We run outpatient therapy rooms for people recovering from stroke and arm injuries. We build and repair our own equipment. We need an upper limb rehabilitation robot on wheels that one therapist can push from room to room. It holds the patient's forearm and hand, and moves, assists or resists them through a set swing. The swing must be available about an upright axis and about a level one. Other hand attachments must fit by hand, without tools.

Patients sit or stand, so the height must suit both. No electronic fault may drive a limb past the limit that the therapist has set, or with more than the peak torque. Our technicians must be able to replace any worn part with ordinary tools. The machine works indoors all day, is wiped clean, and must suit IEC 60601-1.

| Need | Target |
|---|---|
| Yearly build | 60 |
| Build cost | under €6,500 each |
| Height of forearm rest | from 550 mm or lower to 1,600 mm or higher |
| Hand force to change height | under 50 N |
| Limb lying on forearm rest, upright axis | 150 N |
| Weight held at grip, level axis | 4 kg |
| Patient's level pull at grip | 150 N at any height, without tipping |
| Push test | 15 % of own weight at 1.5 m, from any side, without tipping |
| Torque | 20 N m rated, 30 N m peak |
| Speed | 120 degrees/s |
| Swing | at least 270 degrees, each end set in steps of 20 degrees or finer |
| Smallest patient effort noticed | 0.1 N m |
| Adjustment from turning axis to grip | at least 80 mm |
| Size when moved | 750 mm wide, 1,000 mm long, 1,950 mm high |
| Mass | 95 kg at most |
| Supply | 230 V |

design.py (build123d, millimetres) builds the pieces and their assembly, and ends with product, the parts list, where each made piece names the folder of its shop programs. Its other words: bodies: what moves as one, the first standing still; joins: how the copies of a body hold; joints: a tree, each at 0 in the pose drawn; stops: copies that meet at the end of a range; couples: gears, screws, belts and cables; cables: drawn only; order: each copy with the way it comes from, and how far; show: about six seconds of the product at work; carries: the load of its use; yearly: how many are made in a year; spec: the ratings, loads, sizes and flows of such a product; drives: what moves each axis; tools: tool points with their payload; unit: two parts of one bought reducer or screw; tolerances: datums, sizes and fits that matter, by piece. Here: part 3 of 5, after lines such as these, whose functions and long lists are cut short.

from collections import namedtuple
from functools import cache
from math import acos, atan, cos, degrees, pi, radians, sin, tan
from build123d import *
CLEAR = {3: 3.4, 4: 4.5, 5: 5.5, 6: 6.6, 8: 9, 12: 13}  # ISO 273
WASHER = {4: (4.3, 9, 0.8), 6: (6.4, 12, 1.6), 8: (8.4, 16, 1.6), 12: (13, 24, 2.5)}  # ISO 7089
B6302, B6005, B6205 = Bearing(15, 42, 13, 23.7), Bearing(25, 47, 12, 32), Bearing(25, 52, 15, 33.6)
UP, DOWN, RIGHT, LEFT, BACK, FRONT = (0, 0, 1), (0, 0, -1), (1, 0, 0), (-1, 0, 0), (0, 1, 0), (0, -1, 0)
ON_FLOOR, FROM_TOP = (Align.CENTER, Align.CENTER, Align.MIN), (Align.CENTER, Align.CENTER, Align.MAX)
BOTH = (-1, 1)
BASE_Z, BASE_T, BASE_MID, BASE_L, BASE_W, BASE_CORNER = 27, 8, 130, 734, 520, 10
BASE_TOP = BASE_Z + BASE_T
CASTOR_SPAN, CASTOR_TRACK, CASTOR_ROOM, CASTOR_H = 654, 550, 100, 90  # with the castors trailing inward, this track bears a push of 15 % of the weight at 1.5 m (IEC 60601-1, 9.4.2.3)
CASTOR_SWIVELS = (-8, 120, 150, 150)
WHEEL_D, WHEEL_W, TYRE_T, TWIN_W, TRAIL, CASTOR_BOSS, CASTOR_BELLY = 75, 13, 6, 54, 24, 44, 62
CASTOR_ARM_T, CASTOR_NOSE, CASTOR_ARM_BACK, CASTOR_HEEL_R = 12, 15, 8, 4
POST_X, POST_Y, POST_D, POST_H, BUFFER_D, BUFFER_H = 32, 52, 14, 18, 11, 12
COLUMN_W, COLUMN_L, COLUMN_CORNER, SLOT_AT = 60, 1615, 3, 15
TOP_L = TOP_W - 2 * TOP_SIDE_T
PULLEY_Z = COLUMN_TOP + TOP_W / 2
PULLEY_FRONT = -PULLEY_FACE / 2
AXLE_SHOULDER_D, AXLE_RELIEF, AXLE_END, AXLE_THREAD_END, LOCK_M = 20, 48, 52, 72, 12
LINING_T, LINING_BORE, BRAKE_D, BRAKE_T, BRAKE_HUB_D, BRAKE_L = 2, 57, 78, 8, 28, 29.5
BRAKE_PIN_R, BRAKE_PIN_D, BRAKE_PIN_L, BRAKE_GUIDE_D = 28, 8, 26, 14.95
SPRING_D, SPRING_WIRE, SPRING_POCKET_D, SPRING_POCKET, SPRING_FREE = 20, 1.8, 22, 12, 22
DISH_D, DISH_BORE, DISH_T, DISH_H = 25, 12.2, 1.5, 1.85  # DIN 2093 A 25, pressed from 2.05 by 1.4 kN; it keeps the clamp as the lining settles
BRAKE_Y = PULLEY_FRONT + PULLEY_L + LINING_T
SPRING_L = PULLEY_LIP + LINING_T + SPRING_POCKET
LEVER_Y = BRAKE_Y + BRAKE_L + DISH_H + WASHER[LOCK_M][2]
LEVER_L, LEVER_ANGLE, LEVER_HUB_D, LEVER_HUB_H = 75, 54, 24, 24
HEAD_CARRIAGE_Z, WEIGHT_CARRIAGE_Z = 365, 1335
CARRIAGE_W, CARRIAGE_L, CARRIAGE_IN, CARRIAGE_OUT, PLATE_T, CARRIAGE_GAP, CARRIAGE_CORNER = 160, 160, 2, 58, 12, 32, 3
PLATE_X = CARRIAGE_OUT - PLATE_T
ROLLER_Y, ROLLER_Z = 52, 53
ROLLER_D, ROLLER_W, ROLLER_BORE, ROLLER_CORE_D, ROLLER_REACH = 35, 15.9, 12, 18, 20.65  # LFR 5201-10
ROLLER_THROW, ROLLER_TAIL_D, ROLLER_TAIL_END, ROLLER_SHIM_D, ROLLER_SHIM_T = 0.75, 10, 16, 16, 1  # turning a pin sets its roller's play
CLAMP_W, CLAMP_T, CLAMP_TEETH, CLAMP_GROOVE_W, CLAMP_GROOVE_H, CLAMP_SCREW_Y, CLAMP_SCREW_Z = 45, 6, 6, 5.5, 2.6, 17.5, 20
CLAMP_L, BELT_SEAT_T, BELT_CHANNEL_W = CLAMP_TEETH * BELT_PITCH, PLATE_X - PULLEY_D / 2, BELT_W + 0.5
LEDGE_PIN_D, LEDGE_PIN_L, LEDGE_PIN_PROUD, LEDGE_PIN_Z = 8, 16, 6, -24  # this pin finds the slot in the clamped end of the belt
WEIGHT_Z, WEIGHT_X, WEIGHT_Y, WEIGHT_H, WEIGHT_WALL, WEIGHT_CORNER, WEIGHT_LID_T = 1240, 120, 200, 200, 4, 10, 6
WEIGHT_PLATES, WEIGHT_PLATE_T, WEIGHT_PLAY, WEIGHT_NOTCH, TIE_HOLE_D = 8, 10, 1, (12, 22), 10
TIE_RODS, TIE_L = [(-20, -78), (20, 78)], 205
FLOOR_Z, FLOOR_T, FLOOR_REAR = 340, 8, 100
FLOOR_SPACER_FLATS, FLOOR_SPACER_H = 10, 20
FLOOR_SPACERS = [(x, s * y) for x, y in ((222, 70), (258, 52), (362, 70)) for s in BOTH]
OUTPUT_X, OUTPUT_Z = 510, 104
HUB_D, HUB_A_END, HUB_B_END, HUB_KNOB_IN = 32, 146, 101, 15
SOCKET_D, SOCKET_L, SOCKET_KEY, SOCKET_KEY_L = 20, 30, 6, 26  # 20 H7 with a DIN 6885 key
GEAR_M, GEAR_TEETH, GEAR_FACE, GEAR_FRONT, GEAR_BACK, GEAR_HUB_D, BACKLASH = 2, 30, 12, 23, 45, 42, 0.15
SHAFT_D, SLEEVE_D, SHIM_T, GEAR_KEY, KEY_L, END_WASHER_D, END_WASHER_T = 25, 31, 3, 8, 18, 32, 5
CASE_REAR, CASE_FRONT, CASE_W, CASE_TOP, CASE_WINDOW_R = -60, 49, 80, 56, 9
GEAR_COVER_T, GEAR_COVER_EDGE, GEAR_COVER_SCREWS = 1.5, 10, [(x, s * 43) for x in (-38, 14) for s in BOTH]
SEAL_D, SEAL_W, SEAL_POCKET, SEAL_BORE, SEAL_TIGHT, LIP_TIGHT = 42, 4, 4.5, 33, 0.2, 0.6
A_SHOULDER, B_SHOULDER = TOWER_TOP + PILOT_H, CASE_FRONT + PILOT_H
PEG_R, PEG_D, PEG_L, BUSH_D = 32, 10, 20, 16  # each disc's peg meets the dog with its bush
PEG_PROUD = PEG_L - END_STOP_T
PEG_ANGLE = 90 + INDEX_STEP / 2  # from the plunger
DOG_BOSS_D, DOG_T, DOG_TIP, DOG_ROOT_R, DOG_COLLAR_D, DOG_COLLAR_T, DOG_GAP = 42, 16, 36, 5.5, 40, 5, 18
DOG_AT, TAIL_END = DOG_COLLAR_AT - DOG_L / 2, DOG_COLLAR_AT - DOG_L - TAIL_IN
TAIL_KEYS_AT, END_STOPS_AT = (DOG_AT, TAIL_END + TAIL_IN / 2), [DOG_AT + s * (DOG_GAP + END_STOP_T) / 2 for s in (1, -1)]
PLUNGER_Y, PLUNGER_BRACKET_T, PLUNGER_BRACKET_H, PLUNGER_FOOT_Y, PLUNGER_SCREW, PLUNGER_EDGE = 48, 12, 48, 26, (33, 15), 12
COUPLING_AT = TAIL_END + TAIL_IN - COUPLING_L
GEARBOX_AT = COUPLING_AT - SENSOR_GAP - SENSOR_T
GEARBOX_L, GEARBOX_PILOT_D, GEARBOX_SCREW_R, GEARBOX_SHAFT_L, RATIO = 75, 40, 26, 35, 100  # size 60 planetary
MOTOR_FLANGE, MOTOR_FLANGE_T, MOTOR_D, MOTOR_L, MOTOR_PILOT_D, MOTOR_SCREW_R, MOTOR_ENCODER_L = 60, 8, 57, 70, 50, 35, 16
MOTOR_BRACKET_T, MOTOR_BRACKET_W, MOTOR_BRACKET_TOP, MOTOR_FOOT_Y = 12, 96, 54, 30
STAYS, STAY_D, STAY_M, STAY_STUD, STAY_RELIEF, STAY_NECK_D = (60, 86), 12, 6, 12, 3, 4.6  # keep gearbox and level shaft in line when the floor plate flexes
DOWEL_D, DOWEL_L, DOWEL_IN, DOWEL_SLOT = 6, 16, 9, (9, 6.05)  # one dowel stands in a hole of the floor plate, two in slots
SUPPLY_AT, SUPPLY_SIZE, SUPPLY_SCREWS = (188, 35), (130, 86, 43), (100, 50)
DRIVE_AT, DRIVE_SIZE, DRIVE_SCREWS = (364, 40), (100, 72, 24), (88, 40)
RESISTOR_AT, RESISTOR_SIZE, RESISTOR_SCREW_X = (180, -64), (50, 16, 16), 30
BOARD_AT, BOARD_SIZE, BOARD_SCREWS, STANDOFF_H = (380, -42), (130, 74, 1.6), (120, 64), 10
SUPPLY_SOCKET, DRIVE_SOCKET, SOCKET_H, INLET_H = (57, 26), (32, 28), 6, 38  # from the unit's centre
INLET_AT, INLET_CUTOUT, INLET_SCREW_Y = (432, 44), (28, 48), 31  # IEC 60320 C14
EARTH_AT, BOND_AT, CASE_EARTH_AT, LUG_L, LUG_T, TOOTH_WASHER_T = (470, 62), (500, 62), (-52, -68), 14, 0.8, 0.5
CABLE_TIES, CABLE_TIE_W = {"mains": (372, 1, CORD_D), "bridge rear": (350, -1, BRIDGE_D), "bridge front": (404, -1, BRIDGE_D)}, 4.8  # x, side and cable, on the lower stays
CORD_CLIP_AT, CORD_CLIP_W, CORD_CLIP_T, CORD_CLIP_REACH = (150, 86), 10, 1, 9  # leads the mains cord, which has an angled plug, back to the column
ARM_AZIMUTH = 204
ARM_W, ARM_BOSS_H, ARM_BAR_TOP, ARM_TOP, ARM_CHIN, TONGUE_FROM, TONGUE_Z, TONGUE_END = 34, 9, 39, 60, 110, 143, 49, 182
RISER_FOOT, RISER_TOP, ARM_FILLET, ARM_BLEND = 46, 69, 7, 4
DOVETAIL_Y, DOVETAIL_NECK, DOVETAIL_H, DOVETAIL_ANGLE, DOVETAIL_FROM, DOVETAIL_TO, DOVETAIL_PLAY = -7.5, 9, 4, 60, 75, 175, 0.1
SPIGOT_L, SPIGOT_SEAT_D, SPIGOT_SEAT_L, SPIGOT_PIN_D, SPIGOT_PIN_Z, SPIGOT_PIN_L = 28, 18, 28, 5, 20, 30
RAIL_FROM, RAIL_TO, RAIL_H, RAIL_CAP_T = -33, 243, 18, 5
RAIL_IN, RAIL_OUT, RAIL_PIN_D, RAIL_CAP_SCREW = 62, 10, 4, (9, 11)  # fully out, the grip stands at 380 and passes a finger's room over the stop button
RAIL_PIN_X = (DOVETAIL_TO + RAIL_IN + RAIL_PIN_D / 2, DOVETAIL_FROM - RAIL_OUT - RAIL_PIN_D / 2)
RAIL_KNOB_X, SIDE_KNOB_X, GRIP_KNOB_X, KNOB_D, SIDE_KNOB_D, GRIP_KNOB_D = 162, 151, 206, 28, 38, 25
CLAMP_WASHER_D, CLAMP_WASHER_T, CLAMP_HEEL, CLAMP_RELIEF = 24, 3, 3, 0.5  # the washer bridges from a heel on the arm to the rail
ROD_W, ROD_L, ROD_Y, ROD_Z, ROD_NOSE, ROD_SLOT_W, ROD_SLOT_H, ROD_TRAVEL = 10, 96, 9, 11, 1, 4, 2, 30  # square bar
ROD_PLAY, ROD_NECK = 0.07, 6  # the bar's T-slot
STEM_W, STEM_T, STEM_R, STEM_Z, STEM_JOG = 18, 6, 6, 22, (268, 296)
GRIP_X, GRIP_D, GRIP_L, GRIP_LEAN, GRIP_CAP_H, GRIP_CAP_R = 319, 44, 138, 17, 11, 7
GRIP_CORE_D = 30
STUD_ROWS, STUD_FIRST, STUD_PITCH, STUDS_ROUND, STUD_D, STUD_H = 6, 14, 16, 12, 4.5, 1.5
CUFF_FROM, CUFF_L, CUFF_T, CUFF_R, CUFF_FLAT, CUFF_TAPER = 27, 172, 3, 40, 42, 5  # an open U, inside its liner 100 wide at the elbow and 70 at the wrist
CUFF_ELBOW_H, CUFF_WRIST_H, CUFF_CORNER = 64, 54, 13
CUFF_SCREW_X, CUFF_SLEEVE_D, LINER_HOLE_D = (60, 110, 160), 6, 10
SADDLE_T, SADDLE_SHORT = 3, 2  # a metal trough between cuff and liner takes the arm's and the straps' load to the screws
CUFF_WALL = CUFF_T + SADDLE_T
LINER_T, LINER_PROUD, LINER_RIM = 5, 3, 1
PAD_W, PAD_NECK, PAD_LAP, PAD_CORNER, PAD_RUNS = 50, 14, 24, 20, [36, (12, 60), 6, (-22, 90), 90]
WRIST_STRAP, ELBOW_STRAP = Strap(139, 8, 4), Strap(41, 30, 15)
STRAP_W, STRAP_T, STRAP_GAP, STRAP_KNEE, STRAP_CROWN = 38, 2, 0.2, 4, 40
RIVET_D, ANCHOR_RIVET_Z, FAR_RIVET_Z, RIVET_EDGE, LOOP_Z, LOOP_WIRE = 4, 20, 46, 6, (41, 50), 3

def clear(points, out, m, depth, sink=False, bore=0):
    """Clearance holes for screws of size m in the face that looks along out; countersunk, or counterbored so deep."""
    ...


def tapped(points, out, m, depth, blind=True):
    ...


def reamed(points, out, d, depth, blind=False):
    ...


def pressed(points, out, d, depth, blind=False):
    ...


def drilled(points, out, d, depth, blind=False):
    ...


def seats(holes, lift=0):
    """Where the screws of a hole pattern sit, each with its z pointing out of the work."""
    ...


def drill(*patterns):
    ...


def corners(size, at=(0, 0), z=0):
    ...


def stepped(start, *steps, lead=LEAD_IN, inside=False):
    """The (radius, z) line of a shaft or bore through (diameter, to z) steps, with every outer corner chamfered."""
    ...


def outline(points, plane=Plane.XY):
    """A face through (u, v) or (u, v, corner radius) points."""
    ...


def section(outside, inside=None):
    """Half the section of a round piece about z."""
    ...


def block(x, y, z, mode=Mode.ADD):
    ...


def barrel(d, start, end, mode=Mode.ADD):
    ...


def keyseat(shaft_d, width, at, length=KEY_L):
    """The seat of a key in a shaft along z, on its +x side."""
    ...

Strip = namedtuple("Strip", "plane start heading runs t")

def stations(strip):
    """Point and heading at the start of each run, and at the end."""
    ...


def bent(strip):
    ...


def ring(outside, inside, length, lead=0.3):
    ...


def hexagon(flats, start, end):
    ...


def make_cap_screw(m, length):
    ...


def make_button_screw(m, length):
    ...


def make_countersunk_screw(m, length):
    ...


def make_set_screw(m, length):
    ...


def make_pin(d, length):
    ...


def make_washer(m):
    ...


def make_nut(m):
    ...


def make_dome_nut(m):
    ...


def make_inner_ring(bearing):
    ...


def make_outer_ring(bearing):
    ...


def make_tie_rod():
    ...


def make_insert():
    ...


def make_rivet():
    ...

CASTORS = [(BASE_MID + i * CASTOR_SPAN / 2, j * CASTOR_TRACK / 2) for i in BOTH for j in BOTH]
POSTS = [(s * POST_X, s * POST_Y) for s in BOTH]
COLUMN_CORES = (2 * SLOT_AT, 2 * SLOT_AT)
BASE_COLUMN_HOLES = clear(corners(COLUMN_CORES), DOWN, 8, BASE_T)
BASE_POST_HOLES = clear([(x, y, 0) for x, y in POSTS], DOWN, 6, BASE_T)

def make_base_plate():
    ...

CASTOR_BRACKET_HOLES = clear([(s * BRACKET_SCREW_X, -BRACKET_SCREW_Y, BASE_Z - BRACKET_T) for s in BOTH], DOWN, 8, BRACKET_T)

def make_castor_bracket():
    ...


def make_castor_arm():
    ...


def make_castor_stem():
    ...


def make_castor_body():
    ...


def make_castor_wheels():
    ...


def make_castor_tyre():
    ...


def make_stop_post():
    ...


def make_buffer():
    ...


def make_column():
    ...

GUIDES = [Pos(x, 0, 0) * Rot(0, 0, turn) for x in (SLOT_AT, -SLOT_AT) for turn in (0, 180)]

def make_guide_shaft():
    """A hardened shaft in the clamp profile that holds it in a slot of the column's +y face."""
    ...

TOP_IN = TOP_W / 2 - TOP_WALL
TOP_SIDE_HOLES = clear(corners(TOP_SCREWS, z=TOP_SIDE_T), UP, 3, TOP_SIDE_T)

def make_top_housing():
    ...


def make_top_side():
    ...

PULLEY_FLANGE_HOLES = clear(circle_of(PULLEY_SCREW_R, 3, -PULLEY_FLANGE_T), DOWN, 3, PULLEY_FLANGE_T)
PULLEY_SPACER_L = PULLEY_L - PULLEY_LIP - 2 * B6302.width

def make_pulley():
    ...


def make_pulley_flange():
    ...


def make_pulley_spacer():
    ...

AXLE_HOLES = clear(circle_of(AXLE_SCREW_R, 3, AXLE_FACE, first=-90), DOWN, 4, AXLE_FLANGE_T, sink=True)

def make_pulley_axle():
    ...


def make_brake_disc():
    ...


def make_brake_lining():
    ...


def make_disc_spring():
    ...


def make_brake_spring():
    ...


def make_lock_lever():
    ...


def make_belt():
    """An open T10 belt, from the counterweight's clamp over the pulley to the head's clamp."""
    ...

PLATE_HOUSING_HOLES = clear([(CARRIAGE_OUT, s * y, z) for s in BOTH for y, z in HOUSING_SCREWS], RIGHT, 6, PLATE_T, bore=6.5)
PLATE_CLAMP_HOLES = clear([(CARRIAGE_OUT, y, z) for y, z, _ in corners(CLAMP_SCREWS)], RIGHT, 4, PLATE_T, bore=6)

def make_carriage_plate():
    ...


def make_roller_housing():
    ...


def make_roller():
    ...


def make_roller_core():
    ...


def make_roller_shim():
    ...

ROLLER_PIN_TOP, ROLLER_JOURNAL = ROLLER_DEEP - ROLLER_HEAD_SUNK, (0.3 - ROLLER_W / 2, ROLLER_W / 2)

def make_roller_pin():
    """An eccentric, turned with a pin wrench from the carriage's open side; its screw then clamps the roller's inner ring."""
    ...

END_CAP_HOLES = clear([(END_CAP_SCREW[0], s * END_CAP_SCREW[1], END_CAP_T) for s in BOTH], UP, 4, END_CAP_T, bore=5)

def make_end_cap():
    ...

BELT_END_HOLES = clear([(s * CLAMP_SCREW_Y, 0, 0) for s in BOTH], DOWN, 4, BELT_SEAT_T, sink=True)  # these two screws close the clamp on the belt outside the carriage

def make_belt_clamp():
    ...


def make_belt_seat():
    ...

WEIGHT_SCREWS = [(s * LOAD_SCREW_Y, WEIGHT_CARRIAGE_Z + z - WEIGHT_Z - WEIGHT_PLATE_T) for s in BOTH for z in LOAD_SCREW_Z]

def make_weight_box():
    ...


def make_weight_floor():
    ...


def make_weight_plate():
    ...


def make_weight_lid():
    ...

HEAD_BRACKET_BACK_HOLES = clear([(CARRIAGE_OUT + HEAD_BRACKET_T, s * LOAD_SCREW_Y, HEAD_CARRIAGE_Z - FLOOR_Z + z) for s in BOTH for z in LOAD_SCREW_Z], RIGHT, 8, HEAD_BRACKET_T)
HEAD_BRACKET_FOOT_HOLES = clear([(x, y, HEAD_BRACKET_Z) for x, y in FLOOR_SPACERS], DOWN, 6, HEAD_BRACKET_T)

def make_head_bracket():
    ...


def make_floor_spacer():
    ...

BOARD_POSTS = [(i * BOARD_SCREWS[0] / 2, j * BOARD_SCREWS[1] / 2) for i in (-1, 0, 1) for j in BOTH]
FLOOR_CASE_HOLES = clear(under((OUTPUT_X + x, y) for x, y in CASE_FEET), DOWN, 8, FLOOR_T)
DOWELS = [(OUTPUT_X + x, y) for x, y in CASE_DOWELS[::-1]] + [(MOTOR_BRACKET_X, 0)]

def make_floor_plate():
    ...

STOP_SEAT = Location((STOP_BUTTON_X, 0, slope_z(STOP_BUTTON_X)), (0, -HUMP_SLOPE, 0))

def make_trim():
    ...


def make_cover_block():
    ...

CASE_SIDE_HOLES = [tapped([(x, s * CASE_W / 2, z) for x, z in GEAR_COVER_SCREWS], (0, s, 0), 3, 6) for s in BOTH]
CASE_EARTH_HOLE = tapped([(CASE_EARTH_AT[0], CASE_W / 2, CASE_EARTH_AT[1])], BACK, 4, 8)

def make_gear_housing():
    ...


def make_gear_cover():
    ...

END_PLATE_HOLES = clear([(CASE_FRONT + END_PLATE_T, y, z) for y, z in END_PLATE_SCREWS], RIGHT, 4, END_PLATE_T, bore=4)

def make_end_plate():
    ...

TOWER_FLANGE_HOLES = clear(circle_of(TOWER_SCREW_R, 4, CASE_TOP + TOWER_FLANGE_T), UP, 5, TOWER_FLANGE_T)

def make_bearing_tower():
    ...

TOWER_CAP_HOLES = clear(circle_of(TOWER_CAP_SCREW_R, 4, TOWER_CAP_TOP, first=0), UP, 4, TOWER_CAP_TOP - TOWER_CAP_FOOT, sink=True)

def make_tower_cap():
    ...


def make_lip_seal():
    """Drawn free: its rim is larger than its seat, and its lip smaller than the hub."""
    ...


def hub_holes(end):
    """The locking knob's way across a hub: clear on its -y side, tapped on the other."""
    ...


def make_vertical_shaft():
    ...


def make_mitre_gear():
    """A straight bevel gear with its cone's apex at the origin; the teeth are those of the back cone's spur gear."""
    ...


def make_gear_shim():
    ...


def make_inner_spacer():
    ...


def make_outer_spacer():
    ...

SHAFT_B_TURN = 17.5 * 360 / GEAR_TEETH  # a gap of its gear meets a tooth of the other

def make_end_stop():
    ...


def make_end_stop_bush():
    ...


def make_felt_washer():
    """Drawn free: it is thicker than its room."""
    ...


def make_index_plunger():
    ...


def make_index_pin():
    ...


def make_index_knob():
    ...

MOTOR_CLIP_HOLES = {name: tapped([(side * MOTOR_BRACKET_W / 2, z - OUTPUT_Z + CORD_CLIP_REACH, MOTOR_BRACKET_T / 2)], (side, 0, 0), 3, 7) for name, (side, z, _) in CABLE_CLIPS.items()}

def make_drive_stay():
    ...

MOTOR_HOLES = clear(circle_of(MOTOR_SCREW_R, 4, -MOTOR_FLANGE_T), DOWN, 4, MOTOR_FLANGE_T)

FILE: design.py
def make_motor_stator():
    with BuildPart() as part:
        with BuildSketch():
            RectangleRounded(MOTOR_FLANGE, MOTOR_FLANGE, 4)
        extrude(amount=-MOTOR_FLANGE_T)
        barrel(MOTOR_PILOT_D - 0.02, 0, 2.5)
        barrel(MOTOR_D, -MOTOR_L, -MOTOR_FLANGE_T)
        barrel(44, -MOTOR_L - MOTOR_ENCODER_L, -MOTOR_L)
        block((MOTOR_D / 2 - 2, MOTOR_D / 2 + 8), (-7, 7), (4 - MOTOR_L, 30 - MOTOR_L))  # sockets for phases and feedback
        barrel(33, 8 - MOTOR_L, -MOTOR_FLANGE_T, Mode.SUBTRACT)
        barrel(8.1, 3 - MOTOR_L - MOTOR_ENCODER_L, 2.5, Mode.SUBTRACT)
        drill(MOTOR_HOLES)
    return part.part


def make_motor_rotor():
    with BuildPart() as part:
        barrel(8, 4 - MOTOR_L - MOTOR_ENCODER_L, 20)
        barrel(32, 8.1 - MOTOR_L, -MOTOR_FLANGE_T - 0.1)
    return part.part


# ---------------------------------------------------------------- electrics

SUPPLY_HOLES = tapped(corners(SUPPLY_SCREWS), DOWN, 3, 5)
DRIVE_HOLES = tapped(corners(DRIVE_SCREWS), DOWN, 3, 5)
RESISTOR_HOLES = clear([(s * RESISTOR_SCREW_X, 0, 2) for s in BOTH], UP, 3, 2)
INLET_HOLES = clear([(0, s * INLET_SCREW_Y, 2) for s in BOTH], UP, 3, 2)
BOARD_HOLES = drilled([(x, y, BOARD_SIZE[2]) for x, y in BOARD_POSTS], UP, 3.2, BOARD_SIZE[2])
STANDOFF_HOLE = tapped([(0, 0, STANDOFF_H)], UP, 3, 6)


def make_power_supply():
    _, width, height = SUPPLY_SIZE
    with BuildPart() as part:
        Box(*SUPPLY_SIZE, align=ON_FLOOR)
        with Locations((0, 0, height)):
            with GridLocations(9, 0, 10, 1):
                Box(4, width - 20, 2, align=FROM_TOP, mode=Mode.SUBTRACT)
        with Locations(*[(SUPPLY_SOCKET[0], s * SUPPLY_SOCKET[1], height) for s in BOTH]):  # shrouded sockets: 24 V, mains
            Box(10, 22, SOCKET_H, align=ON_FLOOR)
        drill(SUPPLY_HOLES)
    return part.part


def make_servo_drive():
    with BuildPart() as part:
        Box(*DRIVE_SIZE, align=ON_FLOOR)
        with Locations(*[(i * DRIVE_SOCKET[0], s * DRIVE_SOCKET[1], DRIVE_SIZE[2]) for i in (-1, 0, 1) for s in BOTH]):  # keyed sockets
            Box(22, 9, SOCKET_H, align=ON_FLOOR)
        drill(DRIVE_HOLES)
    return part.part


def make_braking_resistor():
    with BuildPart() as part:
        Box(*RESISTOR_SIZE, align=ON_FLOOR)
        chamfer(part.edges().filter_by(Axis.X).group_by(Axis.Z)[-1], 4)
        Box(2 * RESISTOR_SCREW_X + 10, RESISTOR_SIZE[1], 2, align=ON_FLOOR)
        drill(RESISTOR_HOLES)
    return part.part


def make_mains_inlet():
    """Mounted from inside, its socket and switch facing down through the floor plate."""
    with BuildPart() as part:
        with BuildSketch():
            RectangleRounded(INLET_CUTOUT[0] + 4, 2 * INLET_SCREW_Y + 10, 4)
        extrude(amount=2)
        with BuildSketch(Plane.XY.offset(-FLOOR_T)):
            RectangleRounded(INLET_CUTOUT[0] - 0.6, INLET_CUTOUT[1] - 0.6, 2)
        extrude(amount=FLOOR_T + INLET_H)
        extrude(outline([(-12, -21), (12, -21), (12, -9), (7, -4), (-7, -4), (-12, -9)], Plane.XY.offset(-FLOOR_T)), 17, dir=UP, mode=Mode.SUBTRACT)
        with Locations((-7, -15, -6), (7, -15, -6), (0, -11, -6)):
            Box(2, 4, 16, align=ON_FLOOR)
        block((-8, 8), (10, 20), (-FLOOR_T - 2, -FLOOR_T))  # rocker
        drill(INLET_HOLES)
    return part.part


def make_earth_lug():
    with BuildPart() as part:
        block((-LUG_L, 0), (-2.5, 2.5), (0, LUG_T))
        barrel(9, 0, LUG_T)
        barrel(WASHER[4][0], 0, LUG_T, Mode.SUBTRACT)
    return part.part


def make_tooth_washer():
    with BuildPart() as part:
        barrel(8, 0, TOOTH_WASHER_T)
        barrel(WASHER[4][0], 0, TOOTH_WASHER_T, Mode.SUBTRACT)
    return part.part


def make_standoff():
    with BuildPart() as part:
        hexagon(5.5, 0, STANDOFF_H)
        barrel(3, -6, 0)
        drill(STANDOFF_HOLE)
    return part.part


def tie_reach(cable_d):
    return (STAY_D + cable_d) / 2 + 1


@cache
def make_cable_tie(cable_d):
    """One loop round a stay along z, the other round the cable beside it."""
    with BuildPart() as part:
        with BuildSketch():
            for d, x in ((STAY_D, 0), (cable_d, tie_reach(cable_d))):
                with Locations((x, 0)):
                    Circle(d / 2 + 1)
                    Circle(d / 2, mode=Mode.SUBTRACT)
        extrude(amount=CABLE_TIE_W / 2, both=True)
    return part.part


CORD_CLIP_HOLE = clear([(0, 0, 2 * CORD_CLIP_T)], UP, 3, 2 * CORD_CLIP_T)


@cache
def make_cord_clip(cable_d):
    """A P-clip for a cable along x."""
    with BuildPart() as part:
        with BuildSketch(Plane.YZ):
            with Locations((CORD_CLIP_REACH, cable_d / 2 + CORD_CLIP_T)):
                Circle(cable_d / 2 + CORD_CLIP_T)
            with Locations((-CORD_CLIP_W / 2, 0)):
                Rectangle(CORD_CLIP_REACH + CORD_CLIP_W / 2, 2 * CORD_CLIP_T, align=Align.MIN)
            with Locations((CORD_CLIP_REACH, cable_d / 2 + CORD_CLIP_T)):
                Circle(cable_d / 2, mode=Mode.SUBTRACT)
        extrude(amount=CORD_CLIP_W / 2, both=True)
        drill(CORD_CLIP_HOLE)
    return part.part


def make_control_board():
    with BuildPart() as part:
        Box(*BOARD_SIZE, align=ON_FLOOR)
        drill(BOARD_HOLES)
    return part.part


# ---------------------------------------------------------------- forearm attachment

SIDE_KNOB_Z = (TONGUE_Z + ARM_TOP) / 2
ARM_SIDE = [(0, ARM_BOSS_H), (ARM_CHIN, ARM_BOSS_H, ARM_FILLET), (TONGUE_FROM, TONGUE_Z, ARM_FILLET), (TONGUE_END, TONGUE_Z, 4), (TONGUE_END, ARM_TOP), (RISER_TOP, ARM_TOP), (RISER_FOOT, ARM_BAR_TOP, ARM_FILLET), (0, ARM_BAR_TOP)]
ARM_STEP = [(0, ARM_TOP), (0, ARM_BAR_TOP, ARM_BLEND), (ARM_W / 2, ARM_BAR_TOP, ARM_BLEND), (ARM_W / 2, 0), (ARM_W, 0), (ARM_W, ARM_TOP)]
ARM_SPIGOT_HOLE = reamed([(0, 0, 0)], DOWN, SPIGOT_SEAT_D, SPIGOT_SEAT_L + 1, blind=True)
ARM_PIN_HOLE = drilled([(0, -ARM_W / 2, SPIGOT_PIN_Z)], FRONT, SPIGOT_PIN_D, SPIGOT_PIN_L + 1, blind=True)
DOVETAIL_TOP = ARM_TOP + DOVETAIL_H - 0.2
ARM_KNOB_HOLE = tapped([(RAIL_KNOB_X, DOVETAIL_Y, DOVETAIL_TOP)], UP, 6, DOVETAIL_TOP - TONGUE_Z, blind=False)
ARM_SIDE_HOLE = tapped([(SIDE_KNOB_X, -ARM_W / 2, SIDE_KNOB_Z)], FRONT, 6, ARM_W / 2, blind=False)

def dovetail(z, play, height):
    neck = DOVETAIL_NECK / 2 + play
    top = neck + height / tan(radians(DOVETAIL_ANGLE))
    return [(DOVETAIL_Y - neck, z), (DOVETAIL_Y + neck, z), (DOVETAIL_Y + top, z + height), (DOVETAIL_Y - top, z + height)]


CLAMP_RELIEF_SIZE, CLAMP_RELIEF_R = (CLAMP_WASHER_D + 6, 2 * (ARM_TOP - TONGUE_Z - CLAMP_HEEL)), 4.5


def make_cranked_arm():
    with BuildPart() as part:
        extrude(outline(ARM_SIDE, Plane.XZ), ARM_W / 2, both=True)
        barrel(ARM_W, ARM_BOSS_H, ARM_BAR_TOP)
        extrude(outline(ARM_STEP, Plane.YZ.offset(-ARM_W / 2)), TONGUE_END + ARM_W / 2, dir=RIGHT, mode=Mode.SUBTRACT)
        barrel(HUB_D, 0, ARM_BOSS_H)
        extrude(outline(dovetail(ARM_TOP, 0, DOVETAIL_TOP - ARM_TOP), Plane.YZ.offset(DOVETAIL_FROM)), DOVETAIL_TO - DOVETAIL_FROM, dir=RIGHT)
        with BuildSketch(Plane.XZ.offset(ARM_W / 2)):
            with Locations((SIDE_KNOB_X, ARM_TOP)):
                RectangleRounded(*CLAMP_RELIEF_SIZE, CLAMP_RELIEF_R)
        extrude(amount=-CLAMP_RELIEF, mode=Mode.SUBTRACT)
        drill(ARM_SPIGOT_HOLE, ARM_PIN_HOLE, ARM_KNOB_HOLE, ARM_SIDE_HOLE)
    return part.part


SPIGOT_OUT = stepped(-SPIGOT_L, (SOCKET_D - 0.04, 0), (SPIGOT_SEAT_D - 0.05, SPIGOT_SEAT_L))  # turned in its seat until the pin's holes meet, and bonded there
SPIGOT_KEY_AT = -SPIGOT_L / 2
SPIGOT_HOLES = [drilled([(0, -SOCKET_D / 2, -HUB_KNOB_IN)], FRONT, CLEAR[6], SOCKET_D), drilled([(0, -SOCKET_D / 2, SPIGOT_PIN_Z)], FRONT, SPIGOT_PIN_D, SOCKET_D)]


def make_spigot():
    with BuildPart() as part:
        revolve(section(SPIGOT_OUT), Axis.Z)
        keyseat(SOCKET_D, SOCKET_KEY, SPIGOT_KEY_AT)
        drill(*SPIGOT_HOLES)
    return part.part


def make_spring_pin():
    with BuildPart() as part:
        revolve(section(stepped(0, (SPIGOT_PIN_D + 0.04, SPIGOT_PIN_L)), [(SPIGOT_PIN_D / 2 - 1, z) for z in (0, SPIGOT_PIN_L)]), Axis.Z)
        block((0, SPIGOT_PIN_D), (-0.3, 0.3), (0, SPIGOT_PIN_L), Mode.SUBTRACT)
    return part.part


def make_clamp_washer():
    return ring(CLAMP_WASHER_D, CLEAR[6], CLAMP_WASHER_T)


ROD_WAY, ROD_WAY_L = ROD_W + 2 * ROD_PLAY, 2 * (ROD_L + 1)
RAIL_KNOB_HOLE = tapped([(GRIP_KNOB_X, ROD_Y, 0)], DOWN, 6, ROD_Z - ROD_WAY / 2, blind=False)
RAIL_PIN_HOLES = pressed([(x, DOVETAIL_Y, RAIL_H) for x in RAIL_PIN_X], UP, RAIL_PIN_D, RAIL_H - DOVETAIL_H)
RAIL_CUFF_HOLES = tapped([(x, 0, RAIL_H) for x in CUFF_SCREW_X], UP, 4, 8.5)
RAIL_END_HOLES = tapped([(RAIL_FROM, s * RAIL_CAP_SCREW[0], RAIL_CAP_SCREW[1]) for s in BOTH], LEFT, 3, 7)
RAIL_CAP_HOLES = clear([(s * RAIL_CAP_SCREW[0], RAIL_CAP_SCREW[1], RAIL_CAP_T) for s in BOTH], UP, 3, RAIL_CAP_T)


def make_forearm_rail():
    with BuildPart() as part:
        block((RAIL_FROM, RAIL_TO), (-ARM_W / 2, ARM_W / 2), (0, RAIL_H))
        extrude(outline(dovetail(0, DOVETAIL_PLAY, DOVETAIL_H), Plane.YZ.offset(RAIL_FROM)), RAIL_TO - RAIL_FROM, dir=RIGHT, mode=Mode.SUBTRACT)
        for width, height in ((ROD_WAY, ROD_WAY), (ROD_NECK, RAIL_H)):
            with BuildSketch(Plane.XY.offset(ROD_Z - ROD_WAY / 2)):
                with Locations((RAIL_TO, ROD_Y)):
                    SlotCenterToCenter(ROD_WAY_L, width)
            extrude(amount=height, mode=Mode.SUBTRACT)
        drill(RAIL_KNOB_HOLE, RAIL_PIN_HOLES, RAIL_CUFF_HOLES, RAIL_END_HOLES)
    return part.part


def make_rail_cap():
    with BuildPart() as part:
        with BuildSketch():
            RectangleRounded(ARM_W, RAIL_H, 1.5, align=(Align.CENTER, Align.MIN))
        extrude(amount=RAIL_CAP_T)
        drill(RAIL_CAP_HOLES)
    return part.part


# The grip rod runs along z from the rail's end, with its slot on the -y side.
ROD_HOLE = tapped([(0, 0, ROD_NOSE)], UP, 6, 12)
ROD_SLOT_AT = GRIP_KNOB_X - RAIL_TO - ROD_TRAVEL / 2


def make_grip_rod():
    with BuildPart() as part:
        block((-ROD_W / 2, ROD_W / 2), (-ROD_W / 2, ROD_W / 2), (-ROD_L, ROD_NOSE))
        with BuildSketch(Plane.XZ.offset(ROD_W / 2 - ROD_SLOT_H)):
            with Locations((0, ROD_SLOT_AT)):
                SlotCenterToCenter(ROD_TRAVEL, ROD_SLOT_W, rotation=90)
        extrude(amount=ROD_SLOT_H, mode=Mode.SUBTRACT)
        drill(ROD_HOLE)
    return part.part


STEM_EYE_Z = ARM_TOP + ROD_Z
STEM_BEND = STEM_R + STEM_T
STEM = Strip(Plane.XZ, (RAIL_TO, STEM_EYE_Z + STEM_W / 2 + 1), -90, [STEM_EYE_Z + STEM_W / 2 + 1 - STEM_Z - STEM_BEND, (90, STEM_R), GRIP_X + STEM_W / 2 - RAIL_TO - STEM_BEND], STEM_T)
STEM_PLAN = [(RAIL_TO, ROD_Y - STEM_W / 2), (STEM_JOG[0], ROD_Y - STEM_W / 2, 10), (STEM_JOG[1], -STEM_W / 2, 10), (GRIP_X + STEM_W / 2, -STEM_W / 2, 8),
             (GRIP_X + STEM_W / 2, STEM_W / 2, 8), (STEM_JOG[1], STEM_W / 2, 10), (STEM_JOG[0], ROD_Y + STEM_W / 2, 10), (RAIL_TO, ROD_Y + STEM_W / 2)]
STEM_HOLE = clear([(GRIP_X, 0, STEM_Z)], DOWN, 8, STEM_T)
STEM_EYE = clear([(RAIL_TO + STEM_T, ROD_Y, STEM_EYE_Z)], RIGHT, 6, STEM_T)
STEM_SEAT_W, STEM_SEAT_L, STEM_SEAT_R = ROD_W + 0.06, 24, 3.5  # keys the stem to the square rod
STEM_SEAT_Z = STEM_EYE_Z - ROD_W / 2 - STEM_SEAT_R + STEM_SEAT_L / 2


def make_grip_stem():
    with BuildPart() as part:
        extrude(bent(STEM), 2 * STEM_W, both=True)
        extrude(outline(STEM_PLAN), 2 * STEM_EYE_Z, dir=UP, mode=Mode.INTERSECT)
        with BuildSketch(Plane.YZ.offset(RAIL_TO)):
            with Locations((ROD_Y, STEM_SEAT_Z)):
                RectangleRounded(STEM_SEAT_W, STEM_SEAT_L, STEM_SEAT_R)
        extrude(amount=ROD_NOSE, mode=Mode.SUBTRACT)
        drill(STEM_EYE, STEM_HOLE)
    return part.part


# The grip runs along z; its foot is cut at the lean, so that it stands on the level stem.
GRIP_FOOT = Plane(Location((0, 0, 0), (0, -GRIP_LEAN, 0)))
GRIP_SLEEVE_L = GRIP_L - GRIP_CAP_H
GRIP_OUT = [(GRIP_CORE_D / 2, -6), (GRIP_CORE_D / 2, GRIP_SLEEVE_L), (GRIP_D / 2, GRIP_SLEEVE_L), (GRIP_D / 2, GRIP_L, GRIP_CAP_R)]
GRIP_HOLE = tapped([(0, 0, 0)], tuple(-GRIP_FOOT.z_dir), 8, 16.5)


def make_grip_core():
    with BuildPart() as part:
        revolve(section(GRIP_OUT), Axis.Z)
        split(bisect_by=GRIP_FOOT)
        drill(GRIP_HOLE)
    return part.part


def stem_notch():
    """Where the stem passes the sleeve's skirt."""
    with BuildPart() as part:
        block((-GRIP_D / 2 - 5, 0), (-STEM_W / 2 - 1, STEM_W / 2 + 1), (-GRIP_CORE_D, 0))
        split(bisect_by=GRIP_FOOT, keep=Keep.BOTTOM)
    return part.part


def make_grip_sleeve():
    stud = (STUD_D ** 2 / 4 + STUD_H ** 2) / (2 * STUD_H)
    with BuildPart() as part:
        barrel(GRIP_D, -GRIP_D, GRIP_SLEEVE_L)
        split(bisect_by=GRIP_FOOT.offset(-STEM_T))
        fillet(part.edges().filter_by(GeomType.ELLIPSE), 4)
        for row in range(STUD_ROWS):
            with Locations((0, 0, STUD_FIRST + row * STUD_PITCH)):
                with PolarLocations(GRIP_D / 2 + STUD_H - stud, STUDS_ROUND):
                    Sphere(stud, rotation=(0, 0, 180))
        barrel(GRIP_CORE_D, -GRIP_D, GRIP_SLEEVE_L, Mode.SUBTRACT)
        add(stem_notch(), mode=Mode.SUBTRACT)
    return part.part


# The cuff's +y wall rises from a line that closes in toward the wrist: x runs along that line and y outward. The other wall is its mirror image.
WALL = Pos(CUFF_FROM, CUFF_FLAT / 2, 0) * Rot(0, 0, -CUFF_TAPER)
Shell = namedtuple("Shell", "under t proud rim")
CUFF, SADDLE, LINER = Shell(0, CUFF_T, 0, 0), Shell(CUFF_T, SADDLE_T, -SADDLE_SHORT, -SADDLE_SHORT), Shell(CUFF_WALL, LINER_T, LINER_PROUD, LINER_RIM)


def across_wall(at):
    return Plane(WALL * Plane.YZ.offset(at).location)


def on_wall(at, z, side=1, lift=0):
    """A place on the cuff's outside, with z pointing out."""
    out = Vector(0, 0, -1).rotate(Axis.X, degrees(acos(max(1 - z / CUFF_R, 0))))
    place = Plane(WALL * Plane(Vector(at, 0, max(z, CUFF_R)) + out * (CUFF_R + lift), x_dir=RIGHT, z_dir=out).location)
    return Plane(*(Vector(v.X, side * v.Y, v.Z) for v in (place.origin, place.x_dir, place.z_dir)))


def rivet_hole(at, z, side):
    place = on_wall(at, z, side, STRAP_T + STRAP_GAP / 2)
    return drilled([tuple(place.origin)], tuple(place.z_dir), RIVET_D + 0.2, CUFF_WALL + STRAP_T + 1)


def rim_z(at):
    return CUFF_ELBOW_H + (CUFF_WRIST_H - CUFF_ELBOW_H) * at / CUFF_L


def wall_strip(shell):
    return Strip(across_wall(-shell.proud), (0, shell.under), 0, [(90, CUFF_R - shell.under - shell.t), CUFF_R], shell.t)


def wall_side(shell):
    """The wall seen from outside: (along, height, corner radius) points."""
    ends = (-shell.proud, CUFF_L + shell.proud)
    return [(at, 0, 0) for at in ends[::-1]] + [(at, rim_z(at) + shell.rim, CUFF_CORNER) for at in ends]


def trough(shell):
    foot = [(WALL * Pos(at, 0, 0)).position for at in (-shell.proud, CUFF_L + shell.proud)]
    extrude(bent(wall_strip(shell)), CUFF_L + 2 * shell.proud, dir=Plane(WALL).x_dir)
    extrude(outline(wall_side(shell), Plane(WALL * Plane.XZ.location)), 2 * CUFF_R, both=True, mode=Mode.INTERSECT)
    extrude(outline([(p.X, p.Y) for p in foot] + [(p.X, 0) for p in foot[::-1]], Plane.XY.offset(shell.under)), shell.t, dir=UP)
    mirror(about=Plane.XZ)


STRAPS = (WRIST_STRAP, ELBOW_STRAP)
RIVETS = [(s.at, ANCHOR_RIVET_Z, 1) for s in STRAPS] + [(s.at, FAR_RIVET_Z, -1) for s in STRAPS]
CUFF_HOLES = drilled([(x, 0, CUFF_T) for x in CUFF_SCREW_X], UP, CUFF_SLEEVE_D + 0.2, CUFF_T)
SADDLE_HOLES = clear([(x, 0, CUFF_WALL) for x in CUFF_SCREW_X], UP, 4, SADDLE_T)
LINER_HOLES = drilled([(x, 0, CUFF_WALL + LINER_T) for x in CUFF_SCREW_X], UP, LINER_HOLE_D, LINER_T)


def make_cuff():
    with BuildPart() as part:
        trough(CUFF)
        drill(CUFF_HOLES, *[rivet_hole(*rivet) for rivet in RIVETS])
    return part.part


def make_cuff_saddle():
    with BuildPart() as part:
        trough(SADDLE)
        drill(SADDLE_HOLES, *[rivet_hole(*rivet) for rivet in RIVETS])
    return part.part


def make_cuff_sleeve():
    return ring(CUFF_SLEEVE_D, WASHER[4][0], CUFF_T, 0.1)


def make_cuff_liner():
    with BuildPart() as part:
        trough(LINER)
        drill(LINER_HOLES)
    return part.part


PAD = Strip(Plane.XZ, (0, 0), 0, PAD_RUNS, LINER_T)
PAD_PLAN = [(0, PAD_NECK / 2), (PAD_LAP + LINER_PROUD + 1, PAD_NECK / 2), (PAD_RUNS[0], PAD_W / 2)]
PAD_END = stations(PAD)[-1][0].X


def make_elbow_pad():
    half = [*PAD_PLAN, (PAD_END + LINER_T, PAD_W / 2)]
    with BuildPart() as part:
        extrude(bent(PAD), PAD_W, both=True)
        extrude(outline([(x, -y) for x, y in half] + half[::-1]), PAD_W, both=True, mode=Mode.INTERSECT)
        fillet([e for e in part.edges() if abs(e.length - LINER_T) < 0.01 and e.center().X > PAD_END - LINER_T], PAD_CORNER)
    return part.part


MITRE = 2  # a strap's halves lie square to their walls; each runs so far past the middle, where they are mitred


def strap_runs(strap):
    """From the middle over the arm: to the far rivet; down through the loop and back on itself; and on as the tail."""
    slope, taper, rim, lift = radians(strap.slope), radians(CUFF_TAPER), rim_z(strap.at - STRAP_W / 2), STRAP_T + STRAP_GAP
    top = rim + STRAP_KNEE * cos(slope) + strap.rise * sin(slope) + STRAP_CROWN * (1 - cos(slope))
    start = (strap.at * sin(taper) - CUFF_FLAT / 2) / cos(taper) - MITRE
    level = CUFF_R - start - STRAP_KNEE * (1 - sin(slope)) - strap.rise * cos(slope) - STRAP_CROWN * sin(slope)

    def arch(above, way=-1):
        return [(way * strap.slope, STRAP_CROWN + above), strap.rise, (way * (90 - strap.slope), STRAP_KNEE + above)]

    far = [level, *arch(0), rim - FAR_RIVET_Z + RIVET_EDGE]
    near = [level, *arch(0), rim - LOOP_Z[1], (180, STRAP_T), rim - LOOP_Z[1], *arch(lift, 1)[::-1], level + 2 * STRAP_T - STRAP_GAP]
    tail = [level, *arch(lift), rim - FAR_RIVET_Z - RIVET_EDGE]
    return [Strip(across_wall(strap.at), (start, top + above), 0, runs, STRAP_T) for above, runs in ((0, far), (0, near), (lift, tail))]


def strap_piece(strap):
    far, near, tail = strap_runs(strap)
    with BuildPart() as far_side:
        for strip in (far, tail):
            extrude(bent(strip), STRAP_W / 2, both=True)
        split(bisect_by=Plane.XZ, keep=Keep.BOTTOM)
    with BuildPart() as part:
        extrude(bent(near), STRAP_W / 2, both=True)
        split(bisect_by=Plane.XZ, keep=Keep.BOTTOM)
        add(mirror(far_side.part, Plane.XZ, mode=Mode.PRIVATE))
        drill(rivet_hole(strap.at, FAR_RIVET_Z, -1))
    return part.part


def make_wrist_strap():
    return strap_piece(WRIST_STRAP)


def make_elbow_strap():
    return strap_piece(ELBOW_STRAP)


# The anchor and its loop are drawn as they lie on the cuff's wall, about the strap's middle.
LOOP_Y, ANCHOR_TIP_Z = CUFF_R + 2 * STRAP_T, 2


def make_strap_anchor():
    half, rivet = STRAP_W / 2 - 1, Plane(WALL.inverse() * on_wall(0, ANCHOR_RIVET_Z, lift=STRAP_T + 1).location)
    with BuildPart() as part:
        extrude(bent(Strip(Plane.YZ, (0, -STRAP_T), 0, [(90, CUFF_R), LOOP_Z[0] - CUFF_R], STRAP_T)), half, both=True)
        extrude(outline([(0, ANCHOR_TIP_Z, 8), (half, LOOP_Z[0] - 5), (half, LOOP_Z[0]), (-half, LOOP_Z[0]), (-half, LOOP_Z[0] - 5)], Plane.XZ), 2 * CUFF_R, dir=BACK, mode=Mode.INTERSECT)
        for radius, mode in ((LOOP_WIRE, Mode.ADD), (LOOP_WIRE / 2 + 0.05, Mode.SUBTRACT)):
            with BuildSketch(Plane.YZ):
                with Locations((LOOP_Y, LOOP_Z[0])):
                    Circle(radius)
            extrude(amount=half, both=True, mode=mode)
        drill(drilled([tuple(rivet.origin)], tuple(rivet.z_dir), RIVET_D + 0.2, 2 * STRAP_T))
    return part.part


def make_strap_loop():
    with BuildPart() as part:
        with BuildSketch(Plane.XZ.offset(-LOOP_Y)):
            with Locations((0, sum(LOOP_Z) / 2)):
                RectangleRounded(STRAP_W + 7 + LOOP_WIRE, LOOP_Z[1] - LOOP_Z[0] + LOOP_WIRE, LOOP_WIRE + 1)
                RectangleRounded(STRAP_W + 7 - LOOP_WIRE, LOOP_Z[1] - LOOP_Z[0] - LOOP_WIRE, 1, mode=Mode.SUBTRACT)
        extrude(amount=LOOP_WIRE / 2, both=True)
        fillet([e for k in (0, -1) for e in part.faces().sort_by(Axis.Y)[k].edges()], LOOP_WIRE / 2 - 0.02)
    return part.part


# ---------------------------------------------------------------- where the units stand


def facing(point, out, x_dir=None):
    return Plane(point, x_dir=x_dir, z_dir=out).location


def along(z):
    return Pos(0, 0, z)


FLIP = Rot(180, 0, 0)
BASE, COLUMN, TOP = along(BASE_Z), along(BASE_TOP), along(PULLEY_Z)
CASTOR_BRACKETS = [Pos(x, y, 0) * Rot(0, 0, 180 * (y < 0)) for x, y in CASTORS]
SWIVELS = [Pos(x, y, 0) * Rot(0, 0, angle) for (x, y), angle in zip(CASTORS, CASTOR_SWIVELS)]
WHEELS = [swivel * facing((TRAIL, 0, WHEEL_D / 2), BACK) for swivel in SWIVELS]
TOP_SIDES = [TOP * facing((s * TOP_L / 2, 0, 0), (s, 0, 0), BACK) for s in BOTH]
AXLE = TOP * facing((0, 0, 0), BACK, RIGHT)
PULLEY, BRAKE = AXLE * along(PULLEY_FRONT), AXLE * along(BRAKE_Y)
PULLEY_BEARINGS = [PULLEY, PULLEY * along(B6302.width + PULLEY_SPACER_L)]
CARRIAGES = [along(HEAD_CARRIAGE_Z), along(WEIGHT_CARRIAGE_Z) * Rot(0, 0, 180)]
CARRIAGE_SIDES = [carriage * side for carriage in CARRIAGES for side in (Pos(), FLIP)]
END_CAPS = [side * along(CARRIAGE_L / 2) for side in CARRIAGE_SIDES]
ROLLER_PINS = [side * facing((SLOT_AT, ROLLER_Y, s * ROLLER_Z), LEFT, (0, 0, s)) for side in CARRIAGE_SIDES for s in BOTH]
ROLLERS = [pin * Pos(ROLLER_THROW, 0, 0) for pin in ROLLER_PINS]
BELT_SEATS = [carriage * facing((PLATE_X, 0, 0), LEFT, BACK) for carriage in CARRIAGES]
WEIGHT = Pos(-CARRIAGE_OUT - WEIGHT_X / 2, 0, WEIGHT_Z)
WEIGHT_SEATS = [WEIGHT * facing((WEIGHT_X / 2 - WEIGHT_WALL, y, z + WEIGHT_PLATE_T), LEFT) for y, z in WEIGHT_SCREWS]
STACK_TOP = (WEIGHT_PLATES + 1) * WEIGHT_PLATE_T
HEAD = along(FLOOR_Z)
CASE = HEAD * Pos(OUTPUT_X, 0, OUTPUT_Z)
SHAFT_A = CASE * Rot(0, 0, ARM_AZIMUTH)
SHAFT_B = CASE * facing((0, 0, 0), RIGHT, UP) * Rot(0, 0, SHAFT_B_TURN)
DRIVE_LINE = CASE * Plane.YZ.location
GEARBOX = DRIVE_LINE * along(GEARBOX_AT)
MOTOR = GEARBOX * along(-GEARBOX_L)
MOTOR_FOOT = GEARBOX * along(-MOTOR_BRACKET_T)
END_STOPS = [DRIVE_LINE * along(DOG_AT) * Rot(0, 0, PEG_ANGLE) * side * along(DOG_GAP / 2) for side in (Pos(), FLIP)]
PEGS = [stop * Pos(PEG_R, 0, -PEG_PROUD) for stop in END_STOPS]
PLUNGERS = [CASE * facing((x, PLUNGER_Y, 0), BACK) for x in END_STOPS_AT]
CABLE_TIE_PLACES = {name: HEAD * facing((x, side * STAYS[0] / 2, OUTPUT_Z - STAYS[1] / 2), RIGHT, (0, side, 0)) for name, (x, side, _) in CABLE_TIES.items()}
CORD_CLIP = HEAD * Pos(*CORD_CLIP_AT, -FLOOR_T) * FLIP
CLIP_PLACES = {name: MOTOR_FOOT * facing(hole.points[0], hole.out, (0, 0, hole.out[0])) for name, hole in MOTOR_CLIP_HOLES.items()}
A_BEARINGS = [CASE * along(z) for z in (GEAR_BACK + SHIM_T, A_SHOULDER - B6205.width)]
B_FRONT, B_REAR = SHAFT_B * along(B_SHOULDER - B6205.width), SHAFT_B * along(CASE_REAR)
END_WASHER = SHAFT_A * along(GEAR_FRONT) * FLIP
DOG, COUPLING = SHAFT_B * along(DOG_AT), SHAFT_B * along(COUPLING_AT)
SUPPLY, DRIVE, RESISTOR, INLET = (HEAD * Pos(*at, 0) for at in (SUPPLY_AT, DRIVE_AT, RESISTOR_AT, INLET_AT))
EARTHS = [HEAD * Pos(*EARTH_AT, 0), HEAD * Pos(*BOND_AT, 0), CASE * facing(CASE_EARTH_HOLE.points[0], BACK, UP)]
BOARD = HEAD * Pos(*BOARD_AT, STANDOFF_H)
STOP_BUTTON = HEAD * STOP_SEAT
ARM, HUB_KNOB = SHAFT_A * along(HUB_A_END), SHAFT_A * seats(hub_holes(HUB_A_END)[0])[0]
RAIL = ARM * along(ARM_TOP)
ROD = RAIL * facing((RAIL_TO, ROD_Y, ROD_Z), RIGHT, BACK)
RAIL_CAP = RAIL * facing((RAIL_FROM, 0, 0), LEFT, FRONT)
GRIP = ARM * Pos(GRIP_X, 0, STEM_Z + STEM_T) * Rot(0, GRIP_LEAN, 0)
TROUGH = RAIL * along(RAIL_H)
ANCHORS = [TROUGH * WALL * Pos(s.at, 0, 0) for s in STRAPS]
RAIL_KNOB_STUD, SIDE_KNOB_STUD, GRIP_KNOB_STUD, GRIP_KNOB_BUSH, GRIP_KNOB_DOG = 48, 16, 9, 20, 2.2
RAIL_KNOB = ARM * facing((RAIL_KNOB_X, DOVETAIL_Y, ARM_TOP + DOVETAIL_H - RAIL_KNOB_STUD), DOWN)
CLAMP_WASHER = ARM * seats(ARM_SIDE_HOLE)[0]
SIDE_KNOB = CLAMP_WASHER * along(CLAMP_WASHER_T)
GRIP_KNOB = RAIL * facing((GRIP_KNOB_X, ROD_Y, ROD_Z - ROD_W / 2 + ROD_SLOT_H - GRIP_KNOB_STUD), DOWN)
LEVER = AXLE * along(LEVER_Y) * Rot(0, 0, -LEVER_ANGLE)

if __name__ == "__main__":
    cap, button, sunk, grub = make_cap_screw, make_button_screw, make_countersunk_screw, make_set_screw
    castor_bracket, castor_arm, castor_stem, castor_body, castor_wheels, castor_tyre = make_castor_bracket(), make_castor_arm(), make_castor_stem(), make_castor_body(), make_castor_wheels(), make_castor_tyre()
    stop_post, buffer, top_side, carriage_plate, roller_housing, roller, roller_core = make_stop_post(), make_buffer(), make_top_side(), make_carriage_plate(), make_roller_housing(), make_roller(), make_roller_core()
    end_cap, belt_clamp, belt_seat, weight_plate, tie_rod, floor_spacer = make_end_cap(), make_belt_clamp(), make_belt_seat(), make_weight_plate(), make_tie_rod(), make_floor_spacer()
    mitre_gear, gear_shim, lip_seal, gear_cover, standoff, trim, cover_block, insert = make_mitre_gear(), make_gear_shim(), make_lip_seal(), make_gear_cover(), make_standoff(), make_trim(), make_cover_block(), make_insert()
    guide_shaft, roller_shim, roller_pin, drive_stay, earth_lug, tooth_washer = make_guide_shaft(), make_roller_shim(), make_roller_pin(), make_drive_stay(), make_earth_lug(), make_tooth_washer()
    strap_anchor, strap_loop, rivet, end_stop, end_stop_bush, felt_washer = make_strap_anchor(), make_strap_loop(), make_rivet(), make_end_stop(), make_end_stop_bush(), make_felt_washer()
    index_plunger, index_pin, index_knob = make_index_plunger(), make_index_pin(), make_index_knob()
    assembly = Compound(children=[
        BASE * make_base_plate(),  # Base plate-1
        *[place * castor_bracket for place in CASTOR_BRACKETS],  # Castor bracket
        *[place * along(CASTOR_H) * castor_arm for place in CASTOR_BRACKETS],  # Castor arm
        *[place * seat * button(8, 16) for place in CASTOR_BRACKETS for seat in seats(CASTOR_BRACKET_HOLES)],  # Castor bracket screw
        *[place * castor_stem for place in CASTOR_BRACKETS],  # Castor stem
        *[place * castor_body for place in SWIVELS],  # Castor body
        *[place * castor_wheels for place in WHEELS],  # Castor wheels
        *[place * along(s * (TWIN_W - WHEEL_W) / 2) * castor_tyre for place in WHEELS for s in BOTH],  # Castor tyre
        *[place * along(CASTOR_H + CASTOR_ARM_T) * make_dome_nut(12) for place in CASTOR_BRACKETS],  # Castor nut, thread lock
        *[Pos(x, y, BASE_TOP) * stop_post for x, y in POSTS],  # Stop post
        *[BASE * seat * button(6, 16) for seat in seats(BASE_POST_HOLES)],  # Stop post screw
        *[Pos(x, y, BASE_TOP + POST_H) * buffer for x, y in POSTS],  # Buffer
        COLUMN * make_column(),  # Column-1
        *[BASE * seat * cap(8, 30) for seat in seats(BASE_COLUMN_HOLES)],  # Column foot screw
        *[COLUMN * place * guide_shaft for place in GUIDES],  # Guide shaft
        TOP * make_top_housing(),  # Top housing-1
        *[TOP * Pos(x, y, -TOP_IN) * button(8, 25) for x, y, _ in corners(COLUMN_CORES)],  # Column top screw
        *[place * top_side for place in TOP_SIDES],  # Top side
        *[place * seat * button(3, 8) for place in TOP_SIDES for seat in seats(TOP_SIDE_HOLES)],  # Top side screw
        PULLEY * make_pulley(),  # Pulley-1
        PULLEY * make_pulley_flange(),  # Pulley flange-1
        *[PULLEY * seat * button(3, 8) for seat in seats(PULLEY_FLANGE_HOLES)],  # Pulley flange screw
        *[place * make_inner_ring(B6302) for place in PULLEY_BEARINGS],  # Pulley bearing inner
        *[place * make_outer_ring(B6302) for place in PULLEY_BEARINGS],  # Pulley bearing outer
        PULLEY * along(B6302.width) * make_pulley_spacer(),  # Pulley spacer-1
        AXLE * make_pulley_axle(),  # Pulley axle-1
        *[AXLE * seat * sunk(4, 12) for seat in seats(AXLE_HOLES)],  # Axle screw
        BRAKE * make_brake_disc(),  # Brake disc-1
        BRAKE * along(-LINING_T) * make_brake_lining(),  # Brake lining-1
        *[BRAKE * Pos(s * BRAKE_PIN_R, 0, 1) * make_pin(BRAKE_PIN_D, BRAKE_PIN_L) for s in BOTH],  # Brake pin

        BRAKE * along(SPRING_POCKET - SPRING_L) * make_brake_spring(),  # Brake spring-1
        BRAKE * along(BRAKE_L) * make_disc_spring(),  # Disc spring-1
        BRAKE * along(BRAKE_L + DISH_H) * make_washer(LOCK_M),  # Lever washer-1
        LEVER * make_lock_lever(),  # Lock lever-1
        TOP * make_belt(),  # Belt-1
        *[place * carriage_plate for place in CARRIAGES],  # Carriage plate
        *[place * roller_housing for place in CARRIAGE_SIDES],  # Roller housing
        *[place * seat * cap(6, 20) for place in CARRIAGES for seat in seats(PLATE_HOUSING_HOLES)],  # Roller housing screw
        *[place * roller for place in ROLLERS],  # Roller
        *[place * roller_core for place in ROLLERS],  # Roller core
        *[place * along(-ROLLER_W / 2 - ROLLER_SHIM_T) * roller_shim for place in ROLLER_PINS],  # Roller shim
        *[place * roller_pin for place in ROLLER_PINS],  # Roller pin
        *[place * along(ROLLER_PIN_TOP) * sunk(6, 40) for place in ROLLER_PINS],  # Roller screw, thread lock
        *[place * end_cap for place in END_CAPS],  # End cap
        *[place * seat * cap(4, 12) for place in END_CAPS for seat in seats(END_CAP_HOLES)],  # End cap screw
        *[place * belt_seat for place in BELT_SEATS],  # Belt seat
        *[place * along(BELT_SEAT_T + CLAMP_T) * FLIP * belt_clamp for place in BELT_SEATS],  # Belt clamp
        *[place * seat * sunk(4, 14) for place in BELT_SEATS for seat in seats(BELT_END_HOLES)],  # Belt end screw
        *[place * facing((PLATE_X - LEDGE_PIN_PROUD, 0, LEDGE_PIN_Z), RIGHT) * make_pin(LEDGE_PIN_D, LEDGE_PIN_L) for place in CARRIAGES],  # Ledge pin
        *[place * seat * cap(4, 20) for place in CARRIAGES for seat in seats(PLATE_CLAMP_HOLES)],  # Belt clamp screw
        WEIGHT * make_weight_floor(),  # Weight floor-1
        WEIGHT * along(WEIGHT_PLATE_T) * make_weight_box(),  # Weight box-1
        *[seat * make_washer(8) for seat in WEIGHT_SEATS],  # Weight washer
        *[seat * along(WASHER[8][2]) * cap(8, 16) for seat in WEIGHT_SEATS],  # Weight screw, thread lock
        *[WEIGHT * along((k + 1) * WEIGHT_PLATE_T) * weight_plate for k in range(WEIGHT_PLATES)],  # Weight plate
        *[WEIGHT * Pos(x, y, TIE_L + 1) * tie_rod for x, y in TIE_RODS],  # Tie rod
        *[WEIGHT * Pos(x, y, STACK_TOP) * make_washer(6) for x, y in TIE_RODS],  # Stack washer
        *[WEIGHT * Pos(x, y, STACK_TOP + WASHER[6][2]) * make_nut(6) for x, y in TIE_RODS],  # Stack nut
        WEIGHT * along(WEIGHT_H - WEIGHT_LID_T) * make_weight_lid(),  # Weight lid-1
        *[WEIGHT * Pos(x, y, WEIGHT_H) * make_dome_nut(6) for x, y in TIE_RODS],  # Lid nut
        HEAD * make_head_bracket(),  # Head bracket-1
        *[HEAD * seat * make_washer(8) for seat in seats(HEAD_BRACKET_BACK_HOLES)],  # Head bracket washer
        *[HEAD * seat * cap(8, 20) for seat in seats(HEAD_BRACKET_BACK_HOLES, WASHER[8][2])],  # Head bracket screw
        *[HEAD * Pos(x, y, -FLOOR_T - FLOOR_SPACER_H) * floor_spacer for x, y in FLOOR_SPACERS],  # Floor spacer
        *[HEAD * seat * cap(6, 20) for seat in seats(HEAD_BRACKET_FOOT_HOLES)],  # Floor screw
        HEAD * make_floor_plate(),  # Floor plate-1
        CASE * make_gear_housing(),  # Gear housing-1
        *[HEAD * seat * button(8, 20) for seat in seats(FLOOR_CASE_HOLES)],  # Gear housing screw
        *[HEAD * Pos(x, y, DOWEL_IN - DOWEL_L) * make_pin(DOWEL_D, DOWEL_L) for x, y in DOWELS],  # Dowel
        *[CASE * Plane.XZ.offset(y).location * gear_cover for y in (CASE_W / 2, -CASE_W / 2 - GEAR_COVER_T)],  # Gear cover
        *[CASE * seat * button(3, 6) for holes in CASE_SIDE_HOLES for seat in seats(holes, GEAR_COVER_T)],  # Gear cover screw
        CASE * make_end_plate(),  # End plate-1
        *[CASE * seat * cap(4, 12) for seat in seats(END_PLATE_HOLES)],  # End plate screw
        CASE * make_bearing_tower(),  # Bearing tower-1
        *[CASE * seat * cap(5, 16) for seat in seats(TOWER_FLANGE_HOLES)],  # Tower screw
        CASE * make_tower_cap(),  # Tower cap-1
        *[CASE * seat * sunk(4, 16) for seat in seats(TOWER_CAP_HOLES)],  # Tower cap screw
        *[place * along(z + SEAL_POCKET - SEAL_W) * lip_seal for place, z in ((CASE, A_SHOULDER), (DRIVE_LINE, B_SHOULDER))],  # Lip seal
        SHAFT_A * make_vertical_shaft(),  # Vertical shaft-1
        *[place * make_inner_ring(B6205) for place in A_BEARINGS],  # Tower bearing inner
        *[place * make_outer_ring(B6205) for place in A_BEARINGS],  # Tower bearing outer
        A_BEARINGS[0] * along(B6205.width) * make_inner_spacer(),  # Inner spacer-1
        A_BEARINGS[0] * along(B6205.width) * make_outer_spacer(),  # Outer spacer-1
        *[place * mitre_gear for place in (SHAFT_A, SHAFT_B * FLIP)],  # Mitre gear
